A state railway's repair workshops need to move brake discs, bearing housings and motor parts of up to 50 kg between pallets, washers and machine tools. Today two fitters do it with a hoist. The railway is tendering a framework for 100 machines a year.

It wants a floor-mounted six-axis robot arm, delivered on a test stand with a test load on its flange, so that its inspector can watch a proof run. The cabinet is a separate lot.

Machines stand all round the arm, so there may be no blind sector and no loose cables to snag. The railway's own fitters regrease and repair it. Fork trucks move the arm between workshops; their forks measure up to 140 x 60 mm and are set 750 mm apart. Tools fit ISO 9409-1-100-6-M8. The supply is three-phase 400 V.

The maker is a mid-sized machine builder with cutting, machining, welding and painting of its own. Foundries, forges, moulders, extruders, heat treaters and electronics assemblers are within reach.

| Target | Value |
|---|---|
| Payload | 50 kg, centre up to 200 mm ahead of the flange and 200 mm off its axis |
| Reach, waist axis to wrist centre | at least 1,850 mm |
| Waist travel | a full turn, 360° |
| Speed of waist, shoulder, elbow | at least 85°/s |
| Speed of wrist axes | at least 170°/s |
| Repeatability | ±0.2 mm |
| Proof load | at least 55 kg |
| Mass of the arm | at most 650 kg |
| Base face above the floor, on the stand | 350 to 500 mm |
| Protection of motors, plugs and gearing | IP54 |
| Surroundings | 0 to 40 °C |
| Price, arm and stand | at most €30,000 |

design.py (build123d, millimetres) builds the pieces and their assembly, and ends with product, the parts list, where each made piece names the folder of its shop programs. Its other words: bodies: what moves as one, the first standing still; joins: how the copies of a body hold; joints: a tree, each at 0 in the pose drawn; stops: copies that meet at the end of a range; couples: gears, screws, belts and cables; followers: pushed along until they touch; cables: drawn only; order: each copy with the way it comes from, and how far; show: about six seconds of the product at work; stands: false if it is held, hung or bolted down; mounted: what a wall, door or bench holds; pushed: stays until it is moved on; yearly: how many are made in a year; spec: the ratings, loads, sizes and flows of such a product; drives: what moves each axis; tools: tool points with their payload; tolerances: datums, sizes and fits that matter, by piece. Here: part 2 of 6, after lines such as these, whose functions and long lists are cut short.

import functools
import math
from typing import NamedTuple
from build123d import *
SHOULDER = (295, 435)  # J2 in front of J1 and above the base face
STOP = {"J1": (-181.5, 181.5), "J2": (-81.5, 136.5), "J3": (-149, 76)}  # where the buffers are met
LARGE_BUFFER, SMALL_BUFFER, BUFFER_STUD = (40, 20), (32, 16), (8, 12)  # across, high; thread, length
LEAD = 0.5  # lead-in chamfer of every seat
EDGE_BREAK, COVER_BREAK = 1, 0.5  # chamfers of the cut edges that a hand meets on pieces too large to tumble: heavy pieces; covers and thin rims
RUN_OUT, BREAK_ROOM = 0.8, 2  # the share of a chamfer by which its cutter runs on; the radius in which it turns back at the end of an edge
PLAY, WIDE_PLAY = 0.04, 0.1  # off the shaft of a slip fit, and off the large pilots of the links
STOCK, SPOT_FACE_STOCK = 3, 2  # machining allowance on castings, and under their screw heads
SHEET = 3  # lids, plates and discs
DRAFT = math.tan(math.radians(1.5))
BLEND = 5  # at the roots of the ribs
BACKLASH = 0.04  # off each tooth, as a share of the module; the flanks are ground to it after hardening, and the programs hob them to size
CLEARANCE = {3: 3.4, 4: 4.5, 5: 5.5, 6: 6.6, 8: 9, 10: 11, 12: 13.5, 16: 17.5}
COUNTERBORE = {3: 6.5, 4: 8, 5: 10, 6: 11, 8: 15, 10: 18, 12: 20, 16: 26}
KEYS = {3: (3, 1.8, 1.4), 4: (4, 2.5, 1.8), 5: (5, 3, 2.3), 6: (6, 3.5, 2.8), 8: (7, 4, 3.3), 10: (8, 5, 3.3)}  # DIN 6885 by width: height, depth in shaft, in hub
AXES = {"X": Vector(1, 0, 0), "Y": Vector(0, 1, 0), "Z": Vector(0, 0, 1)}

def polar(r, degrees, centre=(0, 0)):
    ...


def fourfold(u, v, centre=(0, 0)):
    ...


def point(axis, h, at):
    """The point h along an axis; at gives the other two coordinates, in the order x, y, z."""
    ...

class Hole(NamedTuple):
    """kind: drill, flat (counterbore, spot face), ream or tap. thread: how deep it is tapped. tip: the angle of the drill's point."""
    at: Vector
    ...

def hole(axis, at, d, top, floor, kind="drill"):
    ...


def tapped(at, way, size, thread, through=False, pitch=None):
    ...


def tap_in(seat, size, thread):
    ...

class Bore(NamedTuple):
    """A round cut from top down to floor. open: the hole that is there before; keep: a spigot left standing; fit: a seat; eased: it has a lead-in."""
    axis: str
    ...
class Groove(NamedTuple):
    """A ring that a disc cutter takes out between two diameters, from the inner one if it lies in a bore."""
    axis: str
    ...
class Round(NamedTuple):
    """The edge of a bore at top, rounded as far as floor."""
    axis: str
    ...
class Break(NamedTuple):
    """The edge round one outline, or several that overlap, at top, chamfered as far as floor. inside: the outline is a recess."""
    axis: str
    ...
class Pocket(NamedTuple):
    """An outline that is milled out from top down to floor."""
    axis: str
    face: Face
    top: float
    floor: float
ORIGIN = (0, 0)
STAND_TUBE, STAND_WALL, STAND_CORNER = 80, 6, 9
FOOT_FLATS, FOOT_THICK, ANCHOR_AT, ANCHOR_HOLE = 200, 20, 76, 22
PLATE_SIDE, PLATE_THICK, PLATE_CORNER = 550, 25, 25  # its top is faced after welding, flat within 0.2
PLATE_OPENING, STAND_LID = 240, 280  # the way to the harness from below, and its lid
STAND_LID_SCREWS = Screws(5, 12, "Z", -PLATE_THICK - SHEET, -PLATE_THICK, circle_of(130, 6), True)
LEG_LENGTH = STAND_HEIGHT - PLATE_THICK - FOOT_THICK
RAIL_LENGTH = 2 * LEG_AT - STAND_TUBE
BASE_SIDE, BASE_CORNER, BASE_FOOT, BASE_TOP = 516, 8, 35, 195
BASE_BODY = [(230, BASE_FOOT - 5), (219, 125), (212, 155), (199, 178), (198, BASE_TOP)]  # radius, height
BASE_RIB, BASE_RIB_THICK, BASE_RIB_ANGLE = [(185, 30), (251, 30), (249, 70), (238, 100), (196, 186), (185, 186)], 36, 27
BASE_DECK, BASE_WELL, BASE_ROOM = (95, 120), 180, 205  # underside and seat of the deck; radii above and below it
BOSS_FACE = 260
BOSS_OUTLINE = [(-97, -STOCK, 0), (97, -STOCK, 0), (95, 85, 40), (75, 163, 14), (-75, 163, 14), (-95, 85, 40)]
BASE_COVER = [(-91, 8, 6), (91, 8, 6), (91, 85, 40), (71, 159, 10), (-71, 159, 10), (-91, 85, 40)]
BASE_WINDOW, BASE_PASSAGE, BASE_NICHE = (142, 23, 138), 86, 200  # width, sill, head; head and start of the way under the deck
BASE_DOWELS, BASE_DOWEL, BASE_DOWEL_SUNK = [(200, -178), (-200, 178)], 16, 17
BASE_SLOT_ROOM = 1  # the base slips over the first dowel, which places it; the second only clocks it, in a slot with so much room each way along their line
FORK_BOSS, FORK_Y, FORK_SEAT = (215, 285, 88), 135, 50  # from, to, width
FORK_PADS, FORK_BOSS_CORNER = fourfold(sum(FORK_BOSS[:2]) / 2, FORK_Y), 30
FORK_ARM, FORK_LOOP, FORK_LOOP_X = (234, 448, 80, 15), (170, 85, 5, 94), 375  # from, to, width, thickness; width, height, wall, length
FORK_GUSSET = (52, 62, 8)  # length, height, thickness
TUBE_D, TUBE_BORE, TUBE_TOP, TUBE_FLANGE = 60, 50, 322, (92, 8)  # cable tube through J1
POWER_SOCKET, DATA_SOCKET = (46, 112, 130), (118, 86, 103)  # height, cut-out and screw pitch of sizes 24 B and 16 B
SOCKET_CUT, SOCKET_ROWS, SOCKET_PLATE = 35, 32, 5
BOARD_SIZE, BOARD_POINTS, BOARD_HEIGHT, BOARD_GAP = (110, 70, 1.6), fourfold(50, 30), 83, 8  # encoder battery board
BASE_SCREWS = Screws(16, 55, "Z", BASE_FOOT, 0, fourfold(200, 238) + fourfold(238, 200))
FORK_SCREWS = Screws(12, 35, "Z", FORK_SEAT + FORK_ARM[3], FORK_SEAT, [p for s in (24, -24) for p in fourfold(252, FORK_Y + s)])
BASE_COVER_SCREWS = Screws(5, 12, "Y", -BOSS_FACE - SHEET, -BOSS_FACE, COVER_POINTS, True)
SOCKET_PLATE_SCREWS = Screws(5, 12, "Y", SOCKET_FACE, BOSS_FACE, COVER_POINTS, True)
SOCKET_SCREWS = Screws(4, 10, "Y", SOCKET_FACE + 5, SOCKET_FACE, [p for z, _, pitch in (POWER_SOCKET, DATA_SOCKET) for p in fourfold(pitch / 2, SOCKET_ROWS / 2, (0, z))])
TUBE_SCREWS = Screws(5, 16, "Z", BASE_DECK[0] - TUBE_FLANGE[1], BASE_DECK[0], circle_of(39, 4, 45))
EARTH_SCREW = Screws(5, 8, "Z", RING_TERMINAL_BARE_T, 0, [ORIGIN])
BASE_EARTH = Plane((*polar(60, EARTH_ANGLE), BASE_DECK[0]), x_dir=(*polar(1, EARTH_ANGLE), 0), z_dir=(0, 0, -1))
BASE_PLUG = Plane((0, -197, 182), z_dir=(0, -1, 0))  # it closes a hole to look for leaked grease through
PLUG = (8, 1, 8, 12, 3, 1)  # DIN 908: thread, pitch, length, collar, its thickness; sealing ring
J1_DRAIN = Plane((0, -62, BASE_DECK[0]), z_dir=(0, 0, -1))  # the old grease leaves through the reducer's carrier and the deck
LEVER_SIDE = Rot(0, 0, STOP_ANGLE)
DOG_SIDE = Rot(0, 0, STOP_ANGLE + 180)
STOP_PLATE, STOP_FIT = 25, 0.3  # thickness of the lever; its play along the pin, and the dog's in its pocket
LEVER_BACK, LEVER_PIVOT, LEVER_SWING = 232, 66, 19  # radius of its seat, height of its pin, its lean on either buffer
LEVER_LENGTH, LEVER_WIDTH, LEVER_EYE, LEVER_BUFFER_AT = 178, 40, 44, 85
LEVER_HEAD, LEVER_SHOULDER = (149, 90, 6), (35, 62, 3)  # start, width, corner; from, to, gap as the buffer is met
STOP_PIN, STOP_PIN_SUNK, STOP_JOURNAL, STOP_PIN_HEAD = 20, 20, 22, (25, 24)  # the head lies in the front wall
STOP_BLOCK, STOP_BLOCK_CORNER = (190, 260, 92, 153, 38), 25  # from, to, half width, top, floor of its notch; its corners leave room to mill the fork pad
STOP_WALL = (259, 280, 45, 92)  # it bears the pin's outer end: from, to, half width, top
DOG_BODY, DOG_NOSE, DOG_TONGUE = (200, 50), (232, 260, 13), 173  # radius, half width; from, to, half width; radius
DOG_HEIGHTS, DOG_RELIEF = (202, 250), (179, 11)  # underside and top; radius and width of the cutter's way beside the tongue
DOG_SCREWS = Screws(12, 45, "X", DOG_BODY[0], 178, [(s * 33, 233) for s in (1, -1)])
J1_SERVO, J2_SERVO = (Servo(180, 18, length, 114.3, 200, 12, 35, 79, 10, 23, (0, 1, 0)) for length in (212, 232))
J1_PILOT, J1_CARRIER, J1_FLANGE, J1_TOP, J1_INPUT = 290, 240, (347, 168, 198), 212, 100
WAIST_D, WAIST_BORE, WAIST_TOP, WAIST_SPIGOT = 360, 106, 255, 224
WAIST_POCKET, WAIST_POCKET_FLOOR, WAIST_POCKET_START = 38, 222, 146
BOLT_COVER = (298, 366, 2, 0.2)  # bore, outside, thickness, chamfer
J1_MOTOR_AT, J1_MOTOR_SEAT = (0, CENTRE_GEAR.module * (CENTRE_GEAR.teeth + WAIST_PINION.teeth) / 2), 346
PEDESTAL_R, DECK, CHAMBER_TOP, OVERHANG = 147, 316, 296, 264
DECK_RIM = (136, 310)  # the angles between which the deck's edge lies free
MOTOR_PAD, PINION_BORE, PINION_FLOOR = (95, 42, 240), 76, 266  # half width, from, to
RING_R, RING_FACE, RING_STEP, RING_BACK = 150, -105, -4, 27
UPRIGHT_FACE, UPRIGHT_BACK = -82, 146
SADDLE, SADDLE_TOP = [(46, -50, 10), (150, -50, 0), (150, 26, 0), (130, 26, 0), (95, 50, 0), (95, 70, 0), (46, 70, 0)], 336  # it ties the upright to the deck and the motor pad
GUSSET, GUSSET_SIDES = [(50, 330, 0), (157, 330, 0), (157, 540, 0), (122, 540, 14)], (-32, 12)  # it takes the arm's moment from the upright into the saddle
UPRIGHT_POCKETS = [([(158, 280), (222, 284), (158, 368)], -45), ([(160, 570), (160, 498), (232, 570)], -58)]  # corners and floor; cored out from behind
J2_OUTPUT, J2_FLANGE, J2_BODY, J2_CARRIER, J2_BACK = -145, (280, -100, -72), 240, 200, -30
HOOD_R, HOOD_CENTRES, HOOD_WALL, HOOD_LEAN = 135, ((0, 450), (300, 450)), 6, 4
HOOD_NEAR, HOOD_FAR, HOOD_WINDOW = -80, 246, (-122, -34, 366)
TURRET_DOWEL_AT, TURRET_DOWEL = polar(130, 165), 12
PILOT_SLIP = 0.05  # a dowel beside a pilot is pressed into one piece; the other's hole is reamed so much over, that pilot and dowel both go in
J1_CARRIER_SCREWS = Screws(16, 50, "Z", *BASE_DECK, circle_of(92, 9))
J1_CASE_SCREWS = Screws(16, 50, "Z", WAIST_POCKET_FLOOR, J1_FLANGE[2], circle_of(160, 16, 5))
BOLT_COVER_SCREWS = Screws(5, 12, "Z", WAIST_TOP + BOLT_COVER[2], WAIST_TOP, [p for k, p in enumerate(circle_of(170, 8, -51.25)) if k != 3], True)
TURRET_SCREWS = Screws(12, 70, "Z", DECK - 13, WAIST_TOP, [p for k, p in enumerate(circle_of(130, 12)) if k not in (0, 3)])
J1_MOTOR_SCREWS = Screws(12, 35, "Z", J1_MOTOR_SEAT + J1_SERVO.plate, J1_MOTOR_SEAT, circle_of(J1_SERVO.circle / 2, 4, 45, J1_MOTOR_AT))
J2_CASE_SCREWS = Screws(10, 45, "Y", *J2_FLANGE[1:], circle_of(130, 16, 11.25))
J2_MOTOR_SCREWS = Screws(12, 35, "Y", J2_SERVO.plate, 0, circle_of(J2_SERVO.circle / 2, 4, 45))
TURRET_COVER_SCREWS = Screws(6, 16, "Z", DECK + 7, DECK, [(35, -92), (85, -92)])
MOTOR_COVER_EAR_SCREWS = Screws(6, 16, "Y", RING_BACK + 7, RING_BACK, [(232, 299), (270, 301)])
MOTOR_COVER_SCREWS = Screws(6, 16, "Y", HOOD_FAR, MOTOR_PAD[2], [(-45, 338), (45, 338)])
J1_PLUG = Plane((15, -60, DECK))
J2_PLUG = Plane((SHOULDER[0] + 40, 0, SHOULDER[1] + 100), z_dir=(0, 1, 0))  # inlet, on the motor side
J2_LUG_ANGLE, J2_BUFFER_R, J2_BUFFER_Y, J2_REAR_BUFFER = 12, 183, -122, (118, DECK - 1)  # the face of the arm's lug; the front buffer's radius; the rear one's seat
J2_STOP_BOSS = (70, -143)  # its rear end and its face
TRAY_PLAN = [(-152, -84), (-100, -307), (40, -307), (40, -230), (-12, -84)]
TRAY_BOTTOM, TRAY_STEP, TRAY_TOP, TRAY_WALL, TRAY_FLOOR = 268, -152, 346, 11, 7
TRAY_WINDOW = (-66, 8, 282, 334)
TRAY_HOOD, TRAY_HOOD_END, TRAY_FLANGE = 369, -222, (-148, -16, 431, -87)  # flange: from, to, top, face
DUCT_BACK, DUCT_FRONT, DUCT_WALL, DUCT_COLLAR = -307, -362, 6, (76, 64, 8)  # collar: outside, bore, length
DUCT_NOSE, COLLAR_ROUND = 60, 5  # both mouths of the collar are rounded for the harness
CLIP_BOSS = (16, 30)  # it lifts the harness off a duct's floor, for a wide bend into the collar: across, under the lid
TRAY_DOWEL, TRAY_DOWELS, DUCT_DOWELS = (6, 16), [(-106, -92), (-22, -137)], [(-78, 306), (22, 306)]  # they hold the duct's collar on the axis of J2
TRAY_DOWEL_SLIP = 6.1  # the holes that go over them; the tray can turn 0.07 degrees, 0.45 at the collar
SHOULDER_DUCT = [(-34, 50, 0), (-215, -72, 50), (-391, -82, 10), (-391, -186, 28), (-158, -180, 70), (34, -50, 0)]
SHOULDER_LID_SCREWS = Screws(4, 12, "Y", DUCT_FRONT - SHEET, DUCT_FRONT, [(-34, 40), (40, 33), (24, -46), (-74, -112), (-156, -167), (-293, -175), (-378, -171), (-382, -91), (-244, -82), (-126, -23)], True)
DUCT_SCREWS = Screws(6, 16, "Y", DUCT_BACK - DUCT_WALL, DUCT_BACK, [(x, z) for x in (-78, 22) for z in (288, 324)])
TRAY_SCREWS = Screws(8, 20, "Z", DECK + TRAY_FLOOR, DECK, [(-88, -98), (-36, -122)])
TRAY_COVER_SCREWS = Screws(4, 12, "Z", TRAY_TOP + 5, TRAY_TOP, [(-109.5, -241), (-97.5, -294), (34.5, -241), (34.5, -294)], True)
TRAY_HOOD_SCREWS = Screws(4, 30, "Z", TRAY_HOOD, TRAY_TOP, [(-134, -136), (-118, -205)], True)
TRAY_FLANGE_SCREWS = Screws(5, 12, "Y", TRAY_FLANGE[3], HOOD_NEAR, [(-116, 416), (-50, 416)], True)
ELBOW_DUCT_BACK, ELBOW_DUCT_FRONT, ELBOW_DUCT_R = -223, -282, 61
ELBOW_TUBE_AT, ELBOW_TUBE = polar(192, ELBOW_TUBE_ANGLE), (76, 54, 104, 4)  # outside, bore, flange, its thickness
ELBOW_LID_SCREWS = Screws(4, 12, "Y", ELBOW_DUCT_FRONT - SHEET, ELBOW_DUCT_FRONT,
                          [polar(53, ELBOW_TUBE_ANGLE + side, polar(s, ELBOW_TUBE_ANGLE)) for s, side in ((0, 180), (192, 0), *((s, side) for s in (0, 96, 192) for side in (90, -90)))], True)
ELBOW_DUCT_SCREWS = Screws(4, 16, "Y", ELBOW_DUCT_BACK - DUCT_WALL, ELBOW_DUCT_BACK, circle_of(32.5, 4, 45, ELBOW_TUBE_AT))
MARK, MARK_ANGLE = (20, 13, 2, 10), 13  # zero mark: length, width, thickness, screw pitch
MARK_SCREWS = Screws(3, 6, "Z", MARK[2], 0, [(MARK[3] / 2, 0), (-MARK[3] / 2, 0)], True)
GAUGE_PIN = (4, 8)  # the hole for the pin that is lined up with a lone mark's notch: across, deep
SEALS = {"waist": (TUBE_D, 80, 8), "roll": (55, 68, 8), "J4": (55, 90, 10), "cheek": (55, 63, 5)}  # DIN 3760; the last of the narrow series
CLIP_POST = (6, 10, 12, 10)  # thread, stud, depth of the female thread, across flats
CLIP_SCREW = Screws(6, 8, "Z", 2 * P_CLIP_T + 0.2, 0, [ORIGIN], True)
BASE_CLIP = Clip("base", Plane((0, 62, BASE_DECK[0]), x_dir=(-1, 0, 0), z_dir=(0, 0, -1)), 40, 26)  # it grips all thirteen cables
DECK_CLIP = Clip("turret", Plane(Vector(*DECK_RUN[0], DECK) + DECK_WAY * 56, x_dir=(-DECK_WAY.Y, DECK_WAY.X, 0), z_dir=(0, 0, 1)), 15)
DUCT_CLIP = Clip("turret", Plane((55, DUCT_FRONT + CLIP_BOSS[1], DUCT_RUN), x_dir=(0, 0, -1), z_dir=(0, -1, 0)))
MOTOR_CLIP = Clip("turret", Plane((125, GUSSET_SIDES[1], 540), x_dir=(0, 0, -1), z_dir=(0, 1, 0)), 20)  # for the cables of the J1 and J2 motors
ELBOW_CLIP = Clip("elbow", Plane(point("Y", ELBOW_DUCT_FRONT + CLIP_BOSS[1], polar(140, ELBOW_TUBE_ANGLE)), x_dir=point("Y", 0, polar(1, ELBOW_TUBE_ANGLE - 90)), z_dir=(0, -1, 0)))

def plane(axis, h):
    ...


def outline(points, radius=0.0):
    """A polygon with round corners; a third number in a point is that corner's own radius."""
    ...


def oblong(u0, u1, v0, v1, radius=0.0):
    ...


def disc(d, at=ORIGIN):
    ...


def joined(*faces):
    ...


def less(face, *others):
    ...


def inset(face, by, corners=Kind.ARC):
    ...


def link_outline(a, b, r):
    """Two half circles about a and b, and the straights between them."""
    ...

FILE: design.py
def rib_foot(r, thick, at=0.0):
    """The section of the blends on both sides of a rib that stands at the radius r; it dips into the skin and into the rib."""
    side = lambda s: [Vector(r + a * BLEND, at + s * (thick / 2 + b * BLEND)) for a, b in ((-0.4, 1.6), (0.3, 0.4), (1.2, -0.3))]
    (a, b, c), (d, e, f) = side(1), side(-1)
    return Face(Wire([Edge.make_three_point_arc(a, b, c), Edge.make_line(c, f), Edge.make_three_point_arc(f, e, d), Edge.make_line(d, a)]))


def prism(axis, a, b, face):
    return Solid.extrude(plane(axis, a) * face, AXES[axis] * (b - a))


def tapered(axis, *levels, ruled=True):
    """A loft through like outlines, each given as (h, face)."""
    return Solid.make_loft([(plane(axis, h) * face).outer_wire() for h, face in levels], ruled)


def rod(axis, d, a, b, at=ORIGIN):
    return Solid.make_cylinder(d / 2, abs(b - a), Plane(point(axis, min(a, b), at), z_dir=AXES[axis]))


def section(axis, profile, at=ORIGIN):
    """Half the section of a round body, from (radius, h) points, laid through its axis."""
    across = AXES["Y" if axis == "X" else "X"]
    return Plane(point(axis, 0, at), x_dir=across, z_dir=across.cross(AXES[axis])) * outline(profile)


def turned(axis, profile, at=ORIGIN):
    return Solid.revolve(section(axis, profile, at), 360, Axis(point(axis, 0, at), AXES[axis]))


def steps(*rounds):
    """The profile of a row of diameters, each given as (d, from, to)."""
    return [p for d, a, b in rounds for p in ((d / 2, a), (d / 2, b))]


def eased(profile, inside=False, by=LEAD):
    """The same rising profile, with a chamfer on each edge that stands out."""
    side, out = -1 if inside else 1, []
    for k, (r, h) in enumerate(profile):
        before, after = profile[k - 1] if k else (r - 9 * side, h), profile[k + 1] if k + 1 < len(profile) else (r - 9 * side, h)
        if after[0] == r and before[1] == h and side * (r - before[0]) > by:
            out += [(r - side * by, h), (r, h + by)]
        elif before[0] == r and after[1] == h and side * (r - after[0]) > by:
            out += [(r, h - by), (r - side * by, h)]
        else:
            out.append((r, h))
    return out


def lathe_section(outside, inside=None):
    return outside + (inside[::-1] if inside else [(0, outside[-1][1]), (0, outside[0][1])])


def cutter(cut):
    """The room that a hole, bore or pocket takes out."""
    if isinstance(cut, Pocket):
        return prism(cut.axis, cut.floor, cut.top, cut.face)
    if isinstance(cut, Groove):
        return turned(cut.axis, [(cut.inner / 2, cut.top), (cut.outer / 2, cut.top), (cut.outer / 2, cut.floor), (cut.inner / 2, cut.floor)], cut.at)
    if isinstance(cut, Round):
        r = abs(cut.top - cut.floor)
        return rod(cut.axis, cut.d + 2 * r, cut.top, cut.floor, cut.at).cut(along(cut.axis, cut.floor, cut.at) * Solid.make_torus(cut.d / 2 + r, r))
    if isinstance(cut, Break):
        by, past = abs(cut.top - cut.floor) * (-1 if cut.inside else 1), cut.floor + RUN_OUT * (cut.floor - cut.top)
        slopes = [tapered(cut.axis, (cut.top, inset(face, by)), (past, inset(face, -RUN_OUT * by, Kind.INTERSECTION))) for face in cut.faces]
        return slopes[0] if cut.inside else prism(cut.axis, past, cut.top, inset(joined(*cut.faces), -by)).cut(*slopes)
    if isinstance(cut, Bore):
        r, k, lead = cut.d / 2, cut.keep / 2, math.copysign(LEAD, cut.top - cut.floor)
        mouth = [(r, cut.top - lead), (r + LEAD, cut.top)] if cut.fit and cut.eased and not k else [(r, cut.top)]
        return turned(cut.axis, [(k, cut.floor), (r, cut.floor), *mouth, (k, cut.top)], cut.at)
    r = (cut.d - cut.pitch) / 2
    tip = 0 if cut.kind == "flat" else r / math.tan(math.radians(cut.tip / 2))
    if cut.kind == "tap" and cut.thread < cut.depth:
        wall = [(cut.d / 2, 0), (cut.d / 2, cut.thread), (r, cut.thread), (r, cut.depth)]
    else:
        wall = [(cut.d / 2, 0), (cut.d / 2, cut.depth)]
    return Location(Plane(cut.at, z_dir=cut.way)) * turned("Z", [(0, 0), *wall, (0, cut.depth + tip)])


def machine(cuts):
    """Takes the cuts out of the part that is being built: faces and seats first, then the holes."""
    for cut in cuts:
        if not isinstance(cut, Hole):
            add(cutter(cut), mode=Mode.SUBTRACT)
    for counterbores in (True, False):
        if holes := [cutter(cut) for cut in cuts if isinstance(cut, Hole) and (cut.kind == "flat") == counterbores]:
            add(holes, mode=Mode.SUBTRACT)


def half_tooth(module, teeth, r):
    """Half the angle of an involute tooth at radius r."""
    involute, pitch_r = lambda a: math.tan(a) - a, module * teeth / 2
    angle = math.radians(20)
    return (math.pi / 2 - BACKLASH) * module / (2 * pitch_r) + involute(angle) - involute(math.acos(min(1.0, pitch_r * math.cos(angle) / r)))


def tooth_gaps(gear):
    """The gaps between involute teeth, the first tooth on +x."""
    m, pitch_r = gear.module, gear.module * gear.teeth / 2
    root, middle = pitch_r - 1.25 * m, 180 / gear.teeth
    flank = [(r, math.degrees(half_tooth(m, gear.teeth, r))) for r in (pitch_r + m * k for k in (-0.9, -0.45, 0, 0.5, 1.1))]
    foot = flank[0][1] + math.degrees(0.2 * m / root)
    left, right = ([Vector(*polar(r, middle + side * (middle - half))) for r, half in [(root, foot), *flank]] for side in (1, -1))
    beyond = Vector(*polar(pitch_r + 2 * m, middle))
    lines = [Edge.make_line(a, b) for a, b in ((left[1], left[0]), (left[0], right[0]), (right[0], right[1]), (right[-1], beyond), (beyond, left[-1]))]
    gap = prism("Z", gear.start - 0.01, gear.end + 0.01, Face(Wire([*lines, Edge.make_spline(left[1:]), Edge.make_spline(right[1:])])))
    return [Rot(0, 0, 2 * middle * k) * gap for k in range(gear.teeth)]


def keyway(d, width, a, b):
    """Broached along z, toward +x."""
    return prism("Z", a, b, oblong(0, d / 2 + KEYS[width][2], -width / 2, width / 2))


def keyseat(key):
    half = (key.length - key.width) / 2
    return Pocket("X", link_outline((0, key.z - half), (0, key.z + half), key.width / 2), key.d / 2 + 1, key.floor)


def key_on(key):
    return Location(Plane((key.floor, 0, key.z), x_dir=(0, 0, 1), z_dir=(1, 0, 0)))


def along(axis, h=0.0, at=ORIGIN, turn=0.0, way=1):
    """Lays a piece's z along an axis of its link, turned about that axis; its x starts on z for X, and on x for the others."""
    seat = Location(Plane(point(axis, h, at), x_dir=AXES["Z" if axis == "X" else "X"], z_dir=AXES[axis] * way))
    return seat * Rot(0, 0, turn * way)


# ================================================================ stand
def stand_tube_section():
    half = STAND_TUBE / 2
    return less(oblong(-half, half, -half, half, STAND_CORNER), oblong(STAND_WALL - half, half - STAND_WALL, STAND_WALL - half, half - STAND_WALL, STAND_CORNER - STAND_WALL))


def make_stand_leg():
    with BuildPart() as leg:
        extrude(stand_tube_section(), LEG_LENGTH, dir=(0, 0, 1))
    return leg.part


def make_stand_rail():
    with BuildPart() as rail:
        extrude(stand_tube_section(), RAIL_LENGTH / 2, both=True)
    return rail.part


def make_stand_foot():
    with BuildPart() as foot:
        with BuildSketch():
            RegularPolygon(FOOT_FLATS / 2, 8, major_radius=False, rotation=22.5)
            with Locations((ANCHOR_AT, 0), (0, ANCHOR_AT)):
                Circle(ANCHOR_HOLE / 2, mode=Mode.SUBTRACT)
        extrude(amount=FOOT_THICK)
    return foot.part


def stand_plate_breaks():
    half = PLATE_SIDE / 2
    rim = [oblong(-half, half, -half, half, PLATE_CORNER)]
    return [Break("Z", rim, 0, -EDGE_BREAK), Break("Z", rim, -PLATE_THICK, EDGE_BREAK - PLATE_THICK)]


def stand_plate_cuts():
    return [*BASE_SCREWS.taps(through=PLATE_THICK), *STAND_LID_SCREWS.taps(), *(hole("Z", at, BASE_DOWEL, 0, -BASE_DOWEL_SUNK - 1, "ream")._replace(tip=118) for at in BASE_DOWELS)]


def stand_plate_blank(stock=0):
    with BuildPart() as blank:
        with BuildSketch(Plane.XY.offset(stock)):
            RectangleRounded(PLATE_SIDE, PLATE_SIDE, PLATE_CORNER)
            Circle(PLATE_OPENING / 2, mode=Mode.SUBTRACT)
        extrude(amount=-PLATE_THICK - stock)
    return blank.part


def make_stand_plate():
    with BuildPart() as plate:
        add(stand_plate_blank())
        machine(stand_plate_breaks() + stand_plate_cuts())
    return plate.part


def make_stand_lid():
    with BuildPart() as lid:
        extrude(pierced(disc(STAND_LID), STAND_LID_SCREWS), SHEET, dir=(0, 0, 1))
    return lid.part


# ================================================================ base
def drafted(axis, a, b, u0, u1, v0, v1, radius):
    """A pad that narrows from a to b."""
    less_by = DRAFT * abs(b - a)
    return tapered(axis, (a, oblong(u0, u1, v0, v1, radius)), (b, oblong(u0 + less_by, u1 - less_by, v0 + less_by, v1 - less_by, radius)))


def lever_frame(lean):
    """On the lever's back, at its pin: x runs along the lever, z outward."""
    return LEVER_SIDE * along("X", LEVER_BACK, (0, LEVER_PIVOT), lean)


J1_BUFFER_SIDE = LEVER_WIDTH / 2 + LARGE_BUFFER[1]
J1_BUFFERS = [Plane(lever_frame(s * LEVER_SWING) * Location(Plane((LEVER_BUFFER_AT, s * J1_BUFFER_SIDE, STOP_PLATE / 2), z_dir=(0, -s, 0)))) for s in (1, -1)]
BASE_MARK = Location(Plane((0, BASE_WELL + 9, BASE_TOP), x_dir=(-1, 0, 0)))


def stop_block():
    """Two cheeks, each with a shoulder and the seat of a buffer; between them the notch that the lever swings in, and before it a wall."""
    start, end, half, top, floor = STOP_BLOCK
    (low, high, gap), (inner, outer, wall, wall_top) = LEVER_SHOULDER, STOP_WALL
    beside_lever = lambda s, w: polar(w, -LEVER_SWING, polar(s, 90 - LEVER_SWING, (0, LEVER_PIVOT)))
    flank = LEVER_WIDTH / 2 + gap
    side = [(LEVER_EYE / 2 + 6, floor, 8), (*beside_lever(low, flank), 0), (*beside_lever(high, flank), 3), (*beside_lever(high, J1_BUFFER_SIDE), 2), (*beside_lever(LEVER_LENGTH, J1_BUFFER_SIDE), 0)]
    notch = outline([*side, *((-v, z, r) for v, z, r in side[::-1])])
    back = outline([(start - 9, floor - 1), (LEVER_BACK, floor - 1), (LEVER_BACK - 1.5, wall_top), (start + 20, top - 20), (start - 9, top - 20)])
    room = prism("X", start - 5, end + 9, notch).cut(prism("Y", -half, half, back))
    plan = outline([(start - 9, -half - 2, 16), (end + 2, -half - 2), (end + 2, half + 2), (start - 9, half + 2, 16)], STOP_BLOCK_CORNER)
    cheeks = tapered("Z", *((z, inset(plan, 0.01 + DRAFT * (z - BASE_FOOT))) for z in (BASE_FOOT, top))).cut(room)
    return LEVER_SIDE * cheeks.fuse(drafted("Z", BASE_FOOT, wall_top, inner, outer, -wall, wall, 3))


@functools.cache
def base_outside():
    half, well = BASE_SIDE / 2, BASE_DECK[1] + STOCK
    rib = prism("Y", -BASE_RIB_THICK, BASE_RIB_THICK, outline(BASE_RIB)) & drafted("Z", 0, BASE_TOP, 0, 2 * half, -BASE_RIB_THICK / 2 - 2, BASE_RIB_THICK / 2 + 2, 1)
    with BuildPart() as base:
        add(drafted("Z", -STOCK, BASE_FOOT + 1.5, -half, half, -half, half, BASE_CORNER))
        revolve(section("Z", [(0, BASE_BODY[0][1]), *BASE_BODY, (0, BASE_TOP)]), Axis.Z)
        for angle in (BASE_RIB_ANGLE, -BASE_RIB_ANGLE, 180 + BASE_RIB_ANGLE, 180 - BASE_RIB_ANGLE):
            add(Rot(0, 0, angle) * rib)
        for side in (1, -1):
            add(prism("Y", side * 170, side * (BOSS_FACE + STOCK), outline(BOSS_OUTLINE)))
        for x, y in FORK_PADS:
            length = (FORK_BOSS[1] - FORK_BOSS[0]) / 2
            add(drafted("Z", -STOCK, FORK_SEAT + STOCK, x - length, x + length, y - FORK_BOSS[2] / 2, y + FORK_BOSS[2] / 2, FORK_BOSS_CORNER))
        add(stop_block())
        revolve(section("Z", [(0, well), (BASE_WELL - 2, well, 8), (BASE_WELL, BASE_TOP + 1), (0, BASE_TOP + 1)]), Axis.Z, mode=Mode.SUBTRACT)
    return base.part


def base_cores():
    """The room under the deck, with the two windows and their ways into it."""
    width, sill, head = BASE_WINDOW
    with BuildPart() as core:
        revolve(section("Z", [(0, -40), (BASE_ROOM - 4, -40), (BASE_ROOM, -STOCK), (BASE_ROOM - 8, BASE_DECK[0] - STOCK, 10), (0, BASE_DECK[0] - STOCK)]), Axis.Z)
        add(turned("Z", [(0, 0), (TUBE_D / 2 - 4, 0), (TUBE_D / 2 - 4, BASE_DECK[1] + STOCK), (TUBE_D / 2 - 6, BASE_DECK[1] + 35), (0, BASE_DECK[1] + 35)]))
        for s in (1, -1):
            add(prism("Y", s * BASE_NICHE, s * (BOSS_FACE + 10), oblong(-width / 2, width / 2, sill, head, 10)))
            add(prism("Y", s * 150, s * (BASE_NICHE + 5), oblong(-width / 2 + 2, width / 2 - 2, sill + 2, BASE_PASSAGE, 10)))
    return [core.part]


def base_cuts():
    half, fork = FORK_BOSS[1] + 10, FORK_BOSS[2] / 2 + 1
    pin = (STOP_PIN_HEAD[0], STOP_WALL[1] - LEVER_BACK, STOP_PLATE), (STOP_PIN, 0, -STOP_PIN_SUNK - 1)
    (placing, clocking), slip, through = BASE_DOWELS, BASE_DOWEL + PILOT_SLIP, BASE_FOOT + 2
    line = math.degrees(math.atan2(placing[1] - clocking[1], placing[0] - clocking[0]))
    slot = link_outline(*(polar(BASE_SLOT_ROOM, line + way, clocking) for way in (0, 180)), slip / 2)
    return [
        Pocket("Z", less(oblong(-half, half, -BOSS_FACE - 12, BOSS_FACE + 12), disc(2 * BASE_ROOM - 20)), -STOCK, 0),
        Bore("Z", ORIGIN, 230, BASE_DECK[0] - STOCK, BASE_DECK[0], open=TUBE_D - 8),
        Bore("Z", ORIGIN, TUBE_D, BASE_DECK[0], BASE_DECK[1] + 1, open=TUBE_D - 8, fit=True),
        *J1_CARRIER_SCREWS.clear(), *TUBE_SCREWS.taps(), earth_tap(BASE_EARTH), clip_tap(BASE_CLIP), *port(J1_DRAIN, 0, BASE_DECK[1] + STOCK - BASE_DECK[0]),
        hole("Z", placing, slip, 0, through, "ream"), Pocket("Z", slot, 0, through),
        Bore("Z", ORIGIN, J1_CARRIER, BASE_DECK[1] + STOCK, BASE_DECK[1], open=TUBE_D - 8, fit=True),
        *(Pocket("Z", oblong(*sorted((x, math.copysign(half + 12, x))), y - fork - 10, y + fork + 10, 10), FORK_SEAT + STOCK, FORK_SEAT) for x, y in fourfold(FORK_ARM[0] - 1, FORK_Y)),
        *FORK_SCREWS.taps(), *BASE_SCREWS.sunk(BASE_FOOT + 2),
        *(hole("Z", at, 32, BASE_FOOT + 2, BASE_FOOT - 1, "flat") for at in BASE_DOWELS),
        *(Pocket("Y", oblong(-108, 108, -10, 174), s * (BOSS_FACE + STOCK), s * BOSS_FACE) for s in (1, -1)),
        *BASE_COVER_SCREWS.taps(), *SOCKET_PLATE_SCREWS.taps(), *port(BASE_PLUG, 4, 19),
        *moved(lever_frame(0), [hole("Z", ORIGIN, *sizes, "ream")._replace(tip=118) for sizes in pin]), *map(buffer_tap, J1_BUFFERS), *mark_taps(BASE_MARK)]


def air_round(seat, start):
    """The air round the end of a seat that points along x, from start on."""
    box, air = seat.bounding_box(), 3 * BREAK_ROOM
    return inset(less(oblong(start, box.max.X + air, box.min.Y - air, box.max.Y + air), inset(seat, -BREAK_ROOM)), -BREAK_ROOM)

def base_breaks():
    """Round the foot with its fork pads, round both cover faces, and round the seats of the fork arms."""
    half, length, width = (size / 2 - DRAFT * STOCK for size in (BASE_SIDE, FORK_BOSS[1] - FORK_BOSS[0], FORK_BOSS[2]))
    pads = [oblong(x - length, x + length, y - width, y + width, FORK_BOSS_CORNER) for x, y in FORK_PADS]
    bosses = oblong(BOSS_OUTLINE[0][0] - 3, BOSS_OUTLINE[1][0] + 3, -BOSS_FACE, BOSS_FACE, 3)
    foot = [inset(inset(joined(oblong(-half, half, -half, half, BASE_CORNER), bosses, *pads), -BREAK_ROOM), BREAK_ROOM)]  # with round inside corners
    tip, side = FORK_BOSS[1] - DRAFT * (FORK_SEAT + STOCK), width - DRAFT * FORK_SEAT
    seat = oblong(FORK_BOSS[0] + FORK_BOSS[1] - tip, tip, -side, side, FORK_BOSS_CORNER)
    air = air_round(seat, FORK_BOSS[0] + FORK_BOSS_CORNER)
    return [Break("Z", foot, 0, EDGE_BREAK), *(Break("Y", [outline(BOSS_OUTLINE)], s * BOSS_FACE, s * (BOSS_FACE - EDGE_BREAK)) for s in (1, -1)),
            *(Break("Z", [Rot(0, 0, turn) * Pos(0, y) * air], FORK_SEAT, FORK_SEAT - EDGE_BREAK, True) for turn in (0, 180) for y in (FORK_Y, -FORK_Y))]


def port(seat, sunk, wall):
    """The thread of a grease plug; in a cast face, under a spot face."""
    size, pitch, _, collar, *_ = PLUG
    spot_face = Hole(seat.origin + seat.z_dir * sunk, -seat.z_dir, collar + 2, sunk, "flat")
    return [spot_face] * bool(sunk) + [Hole(seat.origin, -seat.z_dir, size, wall, "tap", wall + 2.5 * pitch if wall < 15 else 12, pitch)]


def earth_tap(seat):
    return tap_in(seat, EARTH_SCREW.size, EARTH_SCREW.length)


def clip_tap(clip):
    return tap_in(clip.seat, CLIP_POST[0], CLIP_POST[1] + 1.5)


def buffer_tap(seat):
    return tap_in(seat, BUFFER_STUD[0], BUFFER_STUD[1] + 1.5)


def taper_port(seat, wall):
    """The thread of a taper plug, which lies flush in a curved cast face."""
    size, pitch, *_ = PLUG
    above = seat.offset(4)
    return Hole(above.origin, -seat.z_dir, size, wall + 4, "tap", wall + 4 + 2.5 * pitch if wall < 15 else 14, pitch, tip=118)


def gauge_hole(at, way):
    return Hole(at - way * 2, way, GAUGE_PIN[0], GAUGE_PIN[1] + 2, "ream")


def moved(frame, holes):
    place = Plane(frame)
    return [h._replace(at=place.from_local_coords(h.at), way=place.from_local_coords(h.way) - place.origin) for h in holes]


def mark_taps(seat):
    return moved(seat, [tapped(Vector(*at, 0), -AXES["Z"], MARK_SCREWS.size, 5) for at in MARK_SCREWS.points])


def make_base():
    with BuildPart() as base:
        add(base_outside())
        add(base_cores(), mode=Mode.SUBTRACT)
        machine(base_cuts() + base_breaks())
    return base.part


def pierced(face, screws):
    return less(face, *(disc(CLEARANCE[screws.size], at) for at in screws.points))


def base_cover_cuts():
    return [hole("Z", (x, y + BOARD_HEIGHT), 4.2, SHEET, 0) for x, y in BOARD_POINTS]


def make_base_cover():
    with BuildPart() as cover:
        extrude(pierced(outline(BASE_COVER), BASE_COVER_SCREWS), SHEET, dir=(0, 0, 1))
        machine(base_cover_cuts())
    return cover.part


def socket_plate_cuts():
    return [tapped(point("Z", SOCKET_PLATE, at), -AXES["Z"], SOCKET_SCREWS.size, SOCKET_PLATE, True) for at in SOCKET_SCREWS.points]


def make_socket_plate():
    with BuildPart() as plate:
        with BuildSketch():
            add(pierced(outline(BASE_COVER), SOCKET_PLATE_SCREWS))
            for height, width, _ in (POWER_SOCKET, DATA_SOCKET):
                with Locations((0, height)):
                    RectangleRounded(width, SOCKET_CUT, 2, mode=Mode.SUBTRACT)
        extrude(amount=SOCKET_PLATE)
        machine(socket_plate_cuts())
    return plate.part


def make_fork_loop():
    width, height, wall, length = FORK_LOOP
    with BuildPart() as loop:
        with BuildSketch():
            RectangleRounded(width, height, 1.6 * wall)
            RectangleRounded(width - 2 * wall, height - 2 * wall, 0.6 * wall, mode=Mode.SUBTRACT)
        extrude(amount=length / 2, both=True)
    return loop.part


def make_fork_arm():
    start, end, width, thick = FORK_ARM
    with BuildPart() as arm:
        with BuildSketch():
            add(outline([(start, -width / 2, 12), (end, -width / 2, 3), (end, width / 2, 3), (start, width / 2, 12)]))
            with Locations([(x, y - FORK_Y) for x, y in FORK_SCREWS.points if x > 0 and y > 0]):
                Circle(CLEARANCE[FORK_SCREWS.size] / 2, mode=Mode.SUBTRACT)
        extrude(amount=thick)
    return arm.part


def make_fork_gusset():
    length, height, thick = FORK_GUSSET
    with BuildPart() as gusset:
        extrude(outline([(-length, 0), (0, 0), (0, height), (-5, height), (-length, 5)]), thick, dir=(0, 0, 1))
    return gusset.part


def stop_lever_cuts():
    return [hole("Z", ORIGIN, STOP_JOURNAL, STOP_PLATE, 0, "ream")]


def make_stop_lever():
    neck, head, corner = LEVER_HEAD
    side = [(0, LEVER_WIDTH / 2, 0), (neck, LEVER_WIDTH / 2, 10), (LEVER_LENGTH, head / 2, corner)]
    with BuildPart() as lever:
        with BuildSketch():
            add(outline([*side, *((x, -y, r) for x, y, r in side[::-1])]))
            Circle(LEVER_EYE / 2)
        extrude(amount=STOP_PLATE)
        machine(stop_lever_cuts())
    return lever.part


def stop_dog_outline():
    (body, half), (start, end, nose), (root, relief), tongue = DOG_BODY, DOG_NOSE, DOG_RELIEF, (WAIST_POCKET - STOP_FIT) / 2
    side = [(DOG_TONGUE - 9, half, 0), (body, half, 3), (body, tongue + 1, 6), (start, nose, 10), (end, nose, 2)]
    reliefs = [link_outline((DOG_TONGUE - 9, y), (root, y), relief / 2) for y in (tongue + relief / 2, -tongue - relief / 2)]
    arms = less(outline([*side, *((x, -y, r) for x, y, r in side[::-1])]), disc(WAIST_D))
    return less(joined(arms, oblong(DOG_TONGUE, body, -tongue - 1, tongue + 1)), *reliefs)


def stop_dog_cuts():
    under_tongue = oblong(DOG_TONGUE - 25, WAIST_D / 2 + 1, -WAIST_POCKET / 2 - 10, WAIST_POCKET / 2 + 10, 6)
    return [Pocket("Z", under_tongue, DOG_HEIGHTS[0], WAIST_POCKET_FLOOR), *DOG_SCREWS._replace(joint=DOG_TONGUE).clear()]


def make_stop_dog():  # its tongue lies in a pocket of the waist plate and takes the blow
    bottom, top = DOG_HEIGHTS
    with BuildPart() as dog:
        extrude(Pos(0, 0, bottom) * stop_dog_outline(), top - bottom, dir=(0, 0, 1))
        machine(stop_dog_cuts())
    return dog.part


# ================================================================ turret
def waist_pocket(at):
    angle = math.degrees(math.atan2(at[1], at[0]))
    return Rot(0, 0, angle) * oblong(WAIST_POCKET_START, WAIST_D / 2 + 14, -WAIST_POCKET / 2, WAIST_POCKET / 2, 9)


def waist_plate_cuts():
    top, bottom = WAIST_TOP + 4, J1_FLANGE[2]
    return [
        Bore("Z", ORIGIN, J1_PILOT, bottom, J1_TOP + 2, open=WAIST_BORE, fit=True),
        Bore("Z", ORIGIN, WAIST_D + 20, top, WAIST_TOP, keep=WAIST_SPIGOT - PLAY, fit=True),
        *(Pocket("Z", waist_pocket(at), WAIST_TOP, WAIST_POCKET_FLOOR) for at in J1_CASE_SCREWS.points),
        *J1_CASE_SCREWS.clear(), *TURRET_SCREWS.taps(), *BOLT_COVER_SCREWS.taps(), hole("Z", TURRET_DOWEL_AT, TURRET_DOWEL, WAIST_TOP, WAIST_TOP - 20, "ream"),
        *moved(DOG_SIDE, DOG_SCREWS.taps()), gauge_hole(Vector(0, WAIST_D / 2, bottom + 6), -AXES["Y"]), Break("Z", [disc(WAIST_D)], bottom, bottom + EDGE_BREAK)]


def make_waist_plate():
    with BuildPart() as plate:
        with BuildSketch(Plane.XY.offset(J1_FLANGE[2])):
            Circle(WAIST_D / 2)
            Circle(WAIST_BORE / 2, mode=Mode.SUBTRACT)
        extrude(amount=WAIST_TOP + 4 - J1_FLANGE[2])
        machine(waist_plate_cuts())
    return plate.part


def bolt_cover_breaks():
    """It overhangs the waist plate: both edges of its rim."""
    _, across, thick, by = BOLT_COVER
    return [Break("Z", [disc(across)], thick, thick - by), Break("Z", [disc(across)], 0, by)]


def make_bolt_cover():
    with BuildPart() as cover:
        extrude(pierced(less(disc(BOLT_COVER[1]), disc(BOLT_COVER[0])), BOLT_COVER_SCREWS), BOLT_COVER[2], dir=(0, 0, 1))
        machine(bolt_cover_breaks())
    return cover.part


def upright_outline(draft):
    x, z = SHOULDER
    low, back, top = OVERHANG + draft, UPRIGHT_BACK + draft, z + RING_R - 1 - draft
    return outline([(100, low), (215, low, 60), (x + 20, z - 140 + draft), (x + 20, z + 130), (x - 10, top), (back, top, 8), (back, DECK - 1), (100, DECK - 1)])


def mark_seat(radius, angle, y, centre=ORIGIN):
    """Where a zero mark lies on a hub about y: its z points outward, its x round the hub, its notch toward -y."""
    u, v = polar(1, angle)
    return Location(Plane(point("Y", y, polar(radius, angle, centre)), x_dir=(-v, 0, u), z_dir=(u, 0, v)))


def front_stop(r, back=0.0):
    """A point on the face of the arm's lug as that meets its buffer, or so far behind it."""
    angle = J2_LUG_ANGLE - STOP["J2"][1]
    return polar(back, angle - 90, polar(r, angle, SHOULDER))


J2_BUFFERS = [Plane(point("Y", J2_BUFFER_Y, J2_REAR_BUFFER)),
              Plane(point("Y", J2_BUFFER_Y, front_stop(J2_BUFFER_R, LARGE_BUFFER[1])), z_dir=point("Y", 0, polar(1, J2_LUG_ANGLE - STOP["J2"][1] + 90)))]
RING_MARK = mark_seat(RING_R + 1, 180, -92, SHOULDER) * Rot(-math.degrees(DRAFT), 0, 0)


@functools.cache
def turret_outside():
    x, z = SHOULDER
    half, start, end = MOTOR_PAD
    with BuildPart() as turret:
        revolve(section("Z", [(0, WAIST_TOP - STOCK), (PEDESTAL_R, WAIST_TOP - STOCK), (PEDESTAL_R, DECK + STOCK), (0, DECK + STOCK)]), Axis.Z)
        add(prism("Z", DECK - 1, DECK + STOCK, oblong(UPRIGHT_BACK - 23, PEDESTAL_R + 1, -90, 90)), mode=Mode.SUBTRACT)  # where no cutter reaches
        add(prism("Z", DECK - 18, J1_MOTOR_SEAT + STOCK, oblong(-half, half, start, end + STOCK, 14)))
        revolve(section("Z", [(0, OVERHANG - 5), (48, OVERHANG - 5, 6), (66, DECK - 10), (0, DECK - 10)], J1_MOTOR_AT), Axis((*J1_MOTOR_AT, 0), (0, 0, 1)))
        add(tapered("Y", (UPRIGHT_FACE - STOCK, upright_outline(2)), (RING_STEP, upright_outline(0)), (RING_BACK + STOCK, upright_outline(1))))
        ring = [(0, RING_FACE - STOCK), (RING_R - 1, RING_FACE - STOCK), (RING_R + 1, RING_STEP, 6), (RING_R - 8, RING_BACK + STOCK), (0, RING_BACK + STOCK)]
        revolve(section("Y", ring, SHOULDER), Axis((x, 0, z), (0, 1, 0)))
        add(prism("Z", DECK - 1, SADDLE_TOP, outline(SADDLE)))
        add(tapered("Y", *((y, inset(outline(GUSSET), 0.01 + DRAFT * abs(y - RING_STEP))) for y in (GUSSET_SIDES[0], RING_STEP, GUSSET_SIDES[1]))))
        seat = [front_stop(J2_BUFFER_R + off, LARGE_BUFFER[1]) for off in (LARGE_BUFFER[0] / 2 + 3, 3 - LARGE_BUFFER[0] / 2)]
        boss = [(J2_STOP_BOSS[0], OVERHANG + 2, 0), (seat[0][0] - 6, OVERHANG + 2, 0), seat[0], seat[1], (seat[1][0] - 36, J2_REAR_BUFFER[1], 0), (J2_STOP_BOSS[0], J2_REAR_BUFFER[1], 0)]
        add(prism("Y", J2_STOP_BOSS[1], UPRIGHT_FACE + 30, outline(boss)))
        add(RING_MARK * tapered("Y", *((y, oblong(-MARK[0] / 2 - side, MARK[0] / 2 + side, -6, 0)) for y, side in ((-70, 5), (9, 3)))))
        revolve(section("Y", [(0, STOCK), (119, STOCK, 5), (121, RING_BACK + 9), (0, RING_BACK + 9)], SHOULDER), Axis((x, 0, z), (0, 1, 0)), mode=Mode.SUBTRACT)
        seat = [(0, RING_FACE - 9), (J2_FLANGE[0] / 2 - 2, RING_FACE - 9), (J2_FLANGE[0] / 2 - STOCK, J2_FLANGE[2] - STOCK), (J2_BODY / 2 - STOCK, J2_FLANGE[2] - STOCK), (J2_BODY / 2 - 5, J2_BACK + 2), (0, J2_BACK + 2)]
        revolve(section("Y", seat, SHOULDER), Axis((x, 0, z), (0, 1, 0)), mode=Mode.SUBTRACT)
    return turret.part


def turret_cores():
    """The chamber of the centre gear and its pinion, and the pockets that thin the upright."""
    levels = lambda floor: ((floor, 1), (RING_BACK + STOCK, 0), (RING_BACK + 60, 2))
    pockets = [tapered("Y", *((y, inset(outline(corners, 8), by + 0.01)) for y, by in levels(floor))) for corners, floor in UPRIGHT_POCKETS]
    pinion = rod("Z", PINION_BORE - 2 * STOCK, PINION_FLOOR + STOCK, J1_MOTOR_SEAT + 10, J1_MOTOR_AT)
    return [rod("Z", WAIST_SPIGOT - 2 * STOCK, WAIST_TOP - 10, CHAMBER_TOP).fuse(pinion), *pockets]


def turret_cuts():
    x, z = SHOULDER
    half, start, end = MOTOR_PAD
    rim, front, (saddle_x, saddle_y, _) = PEDESTAL_R + 10, UPRIGHT_BACK - 21, SADDLE[0]
    deck = outline([(-rim, -rim), (front, -rim), (front, saddle_y - 1), (saddle_x - 1, saddle_y - 1), (saddle_x - 1, start - 1), (-half - 1, start - 1, 15), (-half - 1, rim), (-rim, rim)], 11)
    low, high, nose = OVERHANG - 14, z + RING_R + 8, x + RING_R + 6
    back = outline([(PEDESTAL_R - 2, low, 10), (nose, low, 10), (nose, high, 10), (UPRIGHT_BACK - 14, high, 10), (UPRIGHT_BACK - 14, DECK + 4, 10), (PEDESTAL_R - 2, DECK + 4, 0)])
    return [
        Bore("Z", ORIGIN, 2 * PEDESTAL_R + 6, WAIST_TOP - STOCK, WAIST_TOP, open=WAIST_SPIGOT - 2 * STOCK),
        Bore("Z", ORIGIN, WAIST_SPIGOT, WAIST_TOP, CHAMBER_TOP - 2, open=WAIST_SPIGOT - 2 * STOCK, fit=True),
        hole("Z", TURRET_DOWEL_AT, TURRET_DOWEL + PILOT_SLIP, WAIST_TOP, WAIST_TOP + 20, "ream"),
        Pocket("Z", deck, DECK + STOCK, DECK), Pocket("Z", oblong(-half - 10, half + 10, start - 10, end + 12), J1_MOTOR_SEAT + STOCK, J1_MOTOR_SEAT),
        Bore("Z", ORIGIN, SEALS["waist"][1], DECK, DECK - 8.5, fit=True), Bore("Z", ORIGIN, TUBE_D + 4, DECK - 8.5, CHAMBER_TOP - 1),
        Bore("Z", J1_MOTOR_AT, J1_SERVO.pilot, J1_MOTOR_SEAT, J1_MOTOR_SEAT - 5, open=PINION_BORE - 2 * STOCK, fit=True), Bore("Z", J1_MOTOR_AT, PINION_BORE, J1_MOTOR_SEAT - 5, PINION_FLOOR),
        *(hole("Z", (u, v), COUNTERBORE[12], J1_MOTOR_SEAT if abs(u) < half and v > start else DECK + STOCK, TURRET_SCREWS.seat, "flat") for u, v in TURRET_SCREWS.points),
        *TURRET_SCREWS.clear_from_behind(), *J1_MOTOR_SCREWS.taps(), *TURRET_COVER_SCREWS.taps(), *TRAY_SCREWS.taps(), clip_tap(DECK_CLIP),
        *(hole("Z", at, TRAY_DOWEL[0], DECK, TRAY_SCREWS.seat - TRAY_DOWEL[1] - 1, "ream") for at in TRAY_DOWELS),
        *port(J1_PLUG, 0, DECK - CHAMBER_TOP + 1), clip_tap(MOTOR_CLIP), *mark_taps(RING_MARK),
        Bore("Y", SHOULDER, 2 * RING_R + 10, RING_FACE - STOCK, RING_FACE, open=J2_FLANGE[0] - 8),
        Bore("Y", SHOULDER, J2_FLANGE[0] + 2, RING_FACE, J2_FLANGE[2], open=J2_BODY - 2 * STOCK),
        Bore("Y", SHOULDER, J2_BODY, J2_FLANGE[2], J2_BACK + 2, open=J2_BODY - 12, fit=True),
        *J2_CASE_SCREWS.about(x, z).taps(), *map(buffer_tap, J2_BUFFERS),
        Bore("Y", SHOULDER, 234, 2 * STOCK, 0), Bore("Y", SHOULDER, J2_SERVO.pilot, 0, J2_BACK + 1, fit=True),
        *J2_MOTOR_SCREWS.about(x, z).taps(), *port(J2_PLUG, 0, -J2_BACK),
        Pocket("Y", oblong(-half - 10, half + 10, DECK - 28, J1_MOTOR_SEAT + 10), end + STOCK, end), *MOTOR_COVER_SCREWS.taps(),
        Pocket("Y", less(back, disc(220, SHOULDER)), RING_BACK + STOCK, RING_BACK), *MOTOR_COVER_EAR_SCREWS.taps()]


def turret_breaks():
    """Along the rim of the deck, from the motor pad to the upright."""
    rim = Edge.make_circle(PEDESTAL_R + BREAK_ROOM, Plane.XY, *DECK_RIM)
    return [Break("Z", [Face(Wire([rim]).offset_2d(BREAK_ROOM))], DECK, DECK - EDGE_BREAK, True)]


def make_turret():
    with BuildPart() as turret:
        add(turret_outside())
        add(turret_cores(), mode=Mode.SUBTRACT)
        machine(turret_cuts() + turret_breaks())
    return turret.part


def hood_outline(shrink, front=None):
    """The profile that both motor covers share; with front, it ends square, up to 30 past it."""
    (rear, z), (nose, _) = HOOD_CENTRES
    r, low = HOOD_R - shrink, DECK - 30
    if front:
        return outline([(rear - r, low + shrink, 0), (front + 30 - shrink, low + shrink, 0), (front + 30 - shrink, z + r, 0), (rear - r, z + r, r)])
    return outline([(rear - r, z - r, 8), (nose + r, z - r, r), (nose + r, z + r, r), (rear - r, z + r, r)])


@functools.cache
def turret_cover_outside():
    front, lean = UPRIGHT_BACK - 2, DRAFT * (RING_BACK - HOOD_NEAR)
    foot = [x for x, _ in TURRET_COVER_SCREWS.points]
    with BuildPart() as cover:
        add(tapered("Y", (HOOD_NEAR, hood_outline(5, front)), (HOOD_NEAR + 4, hood_outline(1, front)), (RING_BACK - 1, hood_outline(1 - lean, front))))
        add(drafted("Y", RING_BACK, HOOD_NEAR - 1, -200, front, DECK - 4.5, 700, 1), mode=Mode.INTERSECT)
        add(tapered("Y", (HOOD_NEAR - 22, oblong(foot[0] - 12, foot[1] + 12, DECK - 2, TURRET_COVER_SCREWS.seat)), (HOOD_NEAR + 5, oblong(foot[0] - 13, foot[1] + 13, DECK - 2.7, TURRET_COVER_SCREWS.seat))))
        add(drafted("Y", HOOD_NEAR - 1, HOOD_NEAR + 7, *HOOD_WINDOW[:2], DECK - 20, HOOD_WINDOW[2], 8), mode=Mode.SUBTRACT)
    return cover.part


def turret_cover_cores():
    front, lean = UPRIGHT_BACK - 2, DRAFT * (RING_BACK - HOOD_NEAR)
    return [tapered("Y", (HOOD_NEAR + HOOD_WALL + 1, hood_outline(HOOD_WALL + 2, front)), (RING_BACK - 1, hood_outline(HOOD_WALL + 2 - lean, front)), (RING_BACK + 30, hood_outline(HOOD_WALL + 2, front)))]


def turret_cover_cuts():
    return [Pocket("Z", joined(oblong(-150, 156, HOOD_NEAR - 34, HOOD_NEAR + 18), oblong(-150, -116, HOOD_NEAR, RING_BACK + 12)), DECK - 5, DECK),
            *TURRET_COVER_SCREWS.clear_from_behind(), *TRAY_FLANGE_SCREWS.taps(through=HOOD_WALL + 1)]


def make_turret_cover():
    with BuildPart() as cover:
        add(turret_cover_outside())
        add(turret_cover_cores(), mode=Mode.SUBTRACT)
        machine(turret_cover_cuts())
    return cover.part


@functools.cache
def motor_cover_outside():
    rim, lean = RING_BACK - 2, HOOD_LEAN
    with BuildPart() as cover:
        add(tapered("Y", (rim, hood_outline(-1)), (HOOD_FAR - 8, hood_outline(lean - 1)), (HOOD_FAR - 2, hood_outline(lean + 2)), (HOOD_FAR, hood_outline(lean + 7))))
        for x, z in MOTOR_COVER_EAR_SCREWS.points:
            add(drafted("Y", rim, MOTOR_COVER_EAR_SCREWS.seat, x - 12, x + 12, z - 11, z + 18, 5))
    return cover.part


def motor_cover_cores():
    rim, floor = RING_BACK - 2, HOOD_FAR - HOOD_WALL
    with BuildPart() as core:
        add(tapered("Y", (rim - 30, hood_outline(HOOD_WALL + 1)), (rim, hood_outline(HOOD_WALL - 1)), (floor - 2, hood_outline(HOOD_WALL + HOOD_LEAN - 1)), (floor, hood_outline(HOOD_WALL + HOOD_LEAN + 1))))
        add(drafted("Y", rim, floor, -160, PEDESTAL_R + 10, DECK - 25, DECK + 18, 4))  # open below, over the deck
    return [core.part]


def motor_cover_cuts():
    rim = less(inset(hood_outline(0), -12), inset(hood_outline(0), 16))
    ears = [oblong(x - 22, x + 22, z - 22, z + 20) for x, z in MOTOR_COVER_EAR_SCREWS.points]
    return [Pocket("Y", joined(rim, *ears), RING_BACK - 2, RING_BACK), *MOTOR_COVER_EAR_SCREWS.clear_from_behind(), *MOTOR_COVER_SCREWS.clear()]


def make_motor_cover():
    with BuildPart() as cover:
        add(motor_cover_outside())
        add(motor_cover_cores(), mode=Mode.SUBTRACT)
        machine(motor_cover_cuts())
    return cover.part


# ================================================================ cable tray and ducts
def tray_room():
    """The inside of the tray, open toward the turret."""
    (x0, y0), (x1, y1), (x2, _), (_, y3), (x4, _) = TRAY_PLAN
    w = TRAY_WALL + 0.5
    return outline([(x0 + w - 6, y0 + 25), (x1 + w - 4, y1 + 16), (x2 - w, y1 + 16), (x2 - w, y3 - 2), (x4 - w - 9, y0 + 25)], 9)


def cable_tray_cuts():
    deep = (tray_room() & oblong(-200, 100, -400, TRAY_STEP - TRAY_FLOOR)).faces()[0]
    return [Pocket("Z", tray_room(), TRAY_TOP, DECK + TRAY_FLOOR), Pocket("Z", inset(inset(deep, 8.5), -8.5), DECK + TRAY_FLOOR, TRAY_BOTTOM + TRAY_FLOOR),
            *TRAY_SCREWS.clear(), *TRAY_COVER_SCREWS.taps(), *TRAY_HOOD_SCREWS.taps(), *(hole("Z", at, TRAY_DOWEL_SLIP, TRAY_SCREWS.seat, DECK - 1, "ream") for at in TRAY_DOWELS),
            Pocket("Z", oblong(-175, 45, TRAY_STEP, -62, 10), TRAY_BOTTOM, DECK),
            Pocket("Y", oblong(*TRAY_WINDOW, 9), DUCT_BACK, DUCT_BACK + 17), *DUCT_SCREWS.taps(),
            *(hole("Y", at, TRAY_DOWEL[0], DUCT_BACK, DUCT_SCREWS.seat + TRAY_DOWEL[1] + 1, "ream") for at in DUCT_DOWELS)]


def make_cable_tray():
    with BuildPart() as tray:
        extrude(Pos(0, 0, TRAY_BOTTOM) * outline(TRAY_PLAN), TRAY_TOP - TRAY_BOTTOM, dir=(0, 0, 1))
        machine(cable_tray_cuts())
    return tray.part


def tray_cover_plan():
    return outline([(TRAY_PLAN[0][0] - 1, HOOD_NEAR), *TRAY_PLAN[1:4], (TRAY_PLAN[4][0] - 1.5, HOOD_NEAR)])


def tray_cover_cuts():
    _, _, top, face = TRAY_FLANGE
    under = (tray_room() & oblong(-200, 100, TRAY_HOOD_END + 6, 0)).faces()[0]
    return [Pocket("Z", oblong(-175, 62, -330, face, 0), top, TRAY_HOOD), Pocket("Z", oblong(-175, 62, -330, TRAY_HOOD_END), TRAY_HOOD, TRAY_COVER_SCREWS.seat),
            *TRAY_COVER_SCREWS.clear(), *TRAY_HOOD_SCREWS.clear(), Pocket("Z", inset(inset(under, 8.5), -8.5), TRAY_TOP, TRAY_HOOD - 5), *TRAY_FLANGE_SCREWS.clear()]


def make_tray_cover():
    with BuildPart() as cover:
        extrude(Pos(0, 0, TRAY_TOP) * tray_cover_plan(), TRAY_FLANGE[2] - TRAY_TOP, dir=(0, 0, 1))
        machine(tray_cover_cuts())
    return cover.part


def shoulder_duct_outline():
    tangent = math.degrees(math.atan2(SHOULDER_DUCT[0][1], SHOULDER_DUCT[0][0]))
    nose = [(*polar(DUCT_NOSE * math.sqrt(2), tangent - turn), DUCT_NOSE) for turn in (135, 45)]
    return outline([*SHOULDER_DUCT[1:-1], *nose], 0)


def duct_room(face, screws):
    """Inside the wall, round the bosses of the lid's screws, as a cutter of 12 leaves it."""
    room = less(inset(face, DUCT_WALL + 6.5), *(disc(24, at) for at in screws.points))
    return inset(room, -6.5)


def duct_cuts(face, screws, back, front, clip, windows):
    """clip: the middle of the boss that the clip is screwed to."""
    (collar, bore, length), room, floor = DUCT_COLLAR, duct_room(face, screws), back - DUCT_WALL
    return [Pocket("Y", room, front, clip.Y), Pocket("Y", less(room, disc(CLIP_BOSS[0], (clip.X, clip.Z))), clip.Y, floor), tapped(clip, AXES["Y"], CLIP_SCREW.size, CLIP_SCREW.length),
            Bore("Y", ORIGIN, bore, floor, back + length + 0.5), Round("Y", ORIGIN, bore, floor, floor + COLLAR_ROUND), *windows, *screws.taps(),
            Pocket("Y", less(inset(face, -12), disc(collar)), back + length, back), Round("Y", ORIGIN, bore, back + length, back + length - COLLAR_ROUND),
            Break("Y", [face], back, back - COVER_BREAK)]


def shoulder_duct_cuts():
    x, z = SHOULDER
    window = Pocket("Y", Pos(-x, -z) * oblong(*TRAY_WINDOW, 9), DUCT_BACK - DUCT_WALL, DUCT_BACK + 1)
    dowels = [hole("Y", (u - x, v - z), TRAY_DOWEL_SLIP, DUCT_SCREWS.seat, DUCT_BACK + 1, "ream") for u, v in DUCT_DOWELS]
    clip = DUCT_CLIP.seat.origin - point("Y", 0, SHOULDER)
    return duct_cuts(shoulder_duct_outline(), SHOULDER_LID_SCREWS, DUCT_BACK, DUCT_FRONT, clip, [window, *DUCT_SCREWS.about(-x, -z).clear(), *dowels])


def make_shoulder_duct():
    with BuildPart() as duct:
        extrude(plane("Y", DUCT_FRONT) * shoulder_duct_outline(), DUCT_BACK + DUCT_COLLAR[2] - DUCT_FRONT, dir=(0, 1, 0))
        machine(shoulder_duct_cuts())
    return duct.part


def cover_rim(face):
    return [Break("Z", [face], SHEET, SHEET - COVER_BREAK)]


def make_shoulder_lid():
    with BuildPart() as lid:
        extrude(pierced(shoulder_duct_outline(), SHOULDER_LID_SCREWS), SHEET, dir=(0, 0, 1))
        machine(cover_rim(shoulder_duct_outline()))
    return lid.part

def elbow_duct_outline():
    return link_outline(ORIGIN, ELBOW_TUBE_AT, ELBOW_DUCT_R)


def elbow_duct_cuts():
    window = Bore("Y", ELBOW_TUBE_AT, ELBOW_TUBE[1], ELBOW_DUCT_BACK - DUCT_WALL, ELBOW_DUCT_BACK + 1)
    return duct_cuts(elbow_duct_outline(), ELBOW_LID_SCREWS, ELBOW_DUCT_BACK, ELBOW_DUCT_FRONT, ELBOW_CLIP.seat.origin, [window, *ELBOW_DUCT_SCREWS.clear()])


def make_elbow_duct():
    with BuildPart() as duct:
        extrude(plane("Y", ELBOW_DUCT_FRONT) * elbow_duct_outline(), ELBOW_DUCT_BACK + DUCT_COLLAR[2] - ELBOW_DUCT_FRONT, dir=(0, 1, 0))
        machine(elbow_duct_cuts())
    return duct.part


def make_elbow_lid():
    with BuildPart() as lid:
        extrude(pierced(elbow_duct_outline(), ELBOW_LID_SCREWS), SHEET, dir=(0, 0, 1))
        machine(cover_rim(elbow_duct_outline()))
    return lid.part
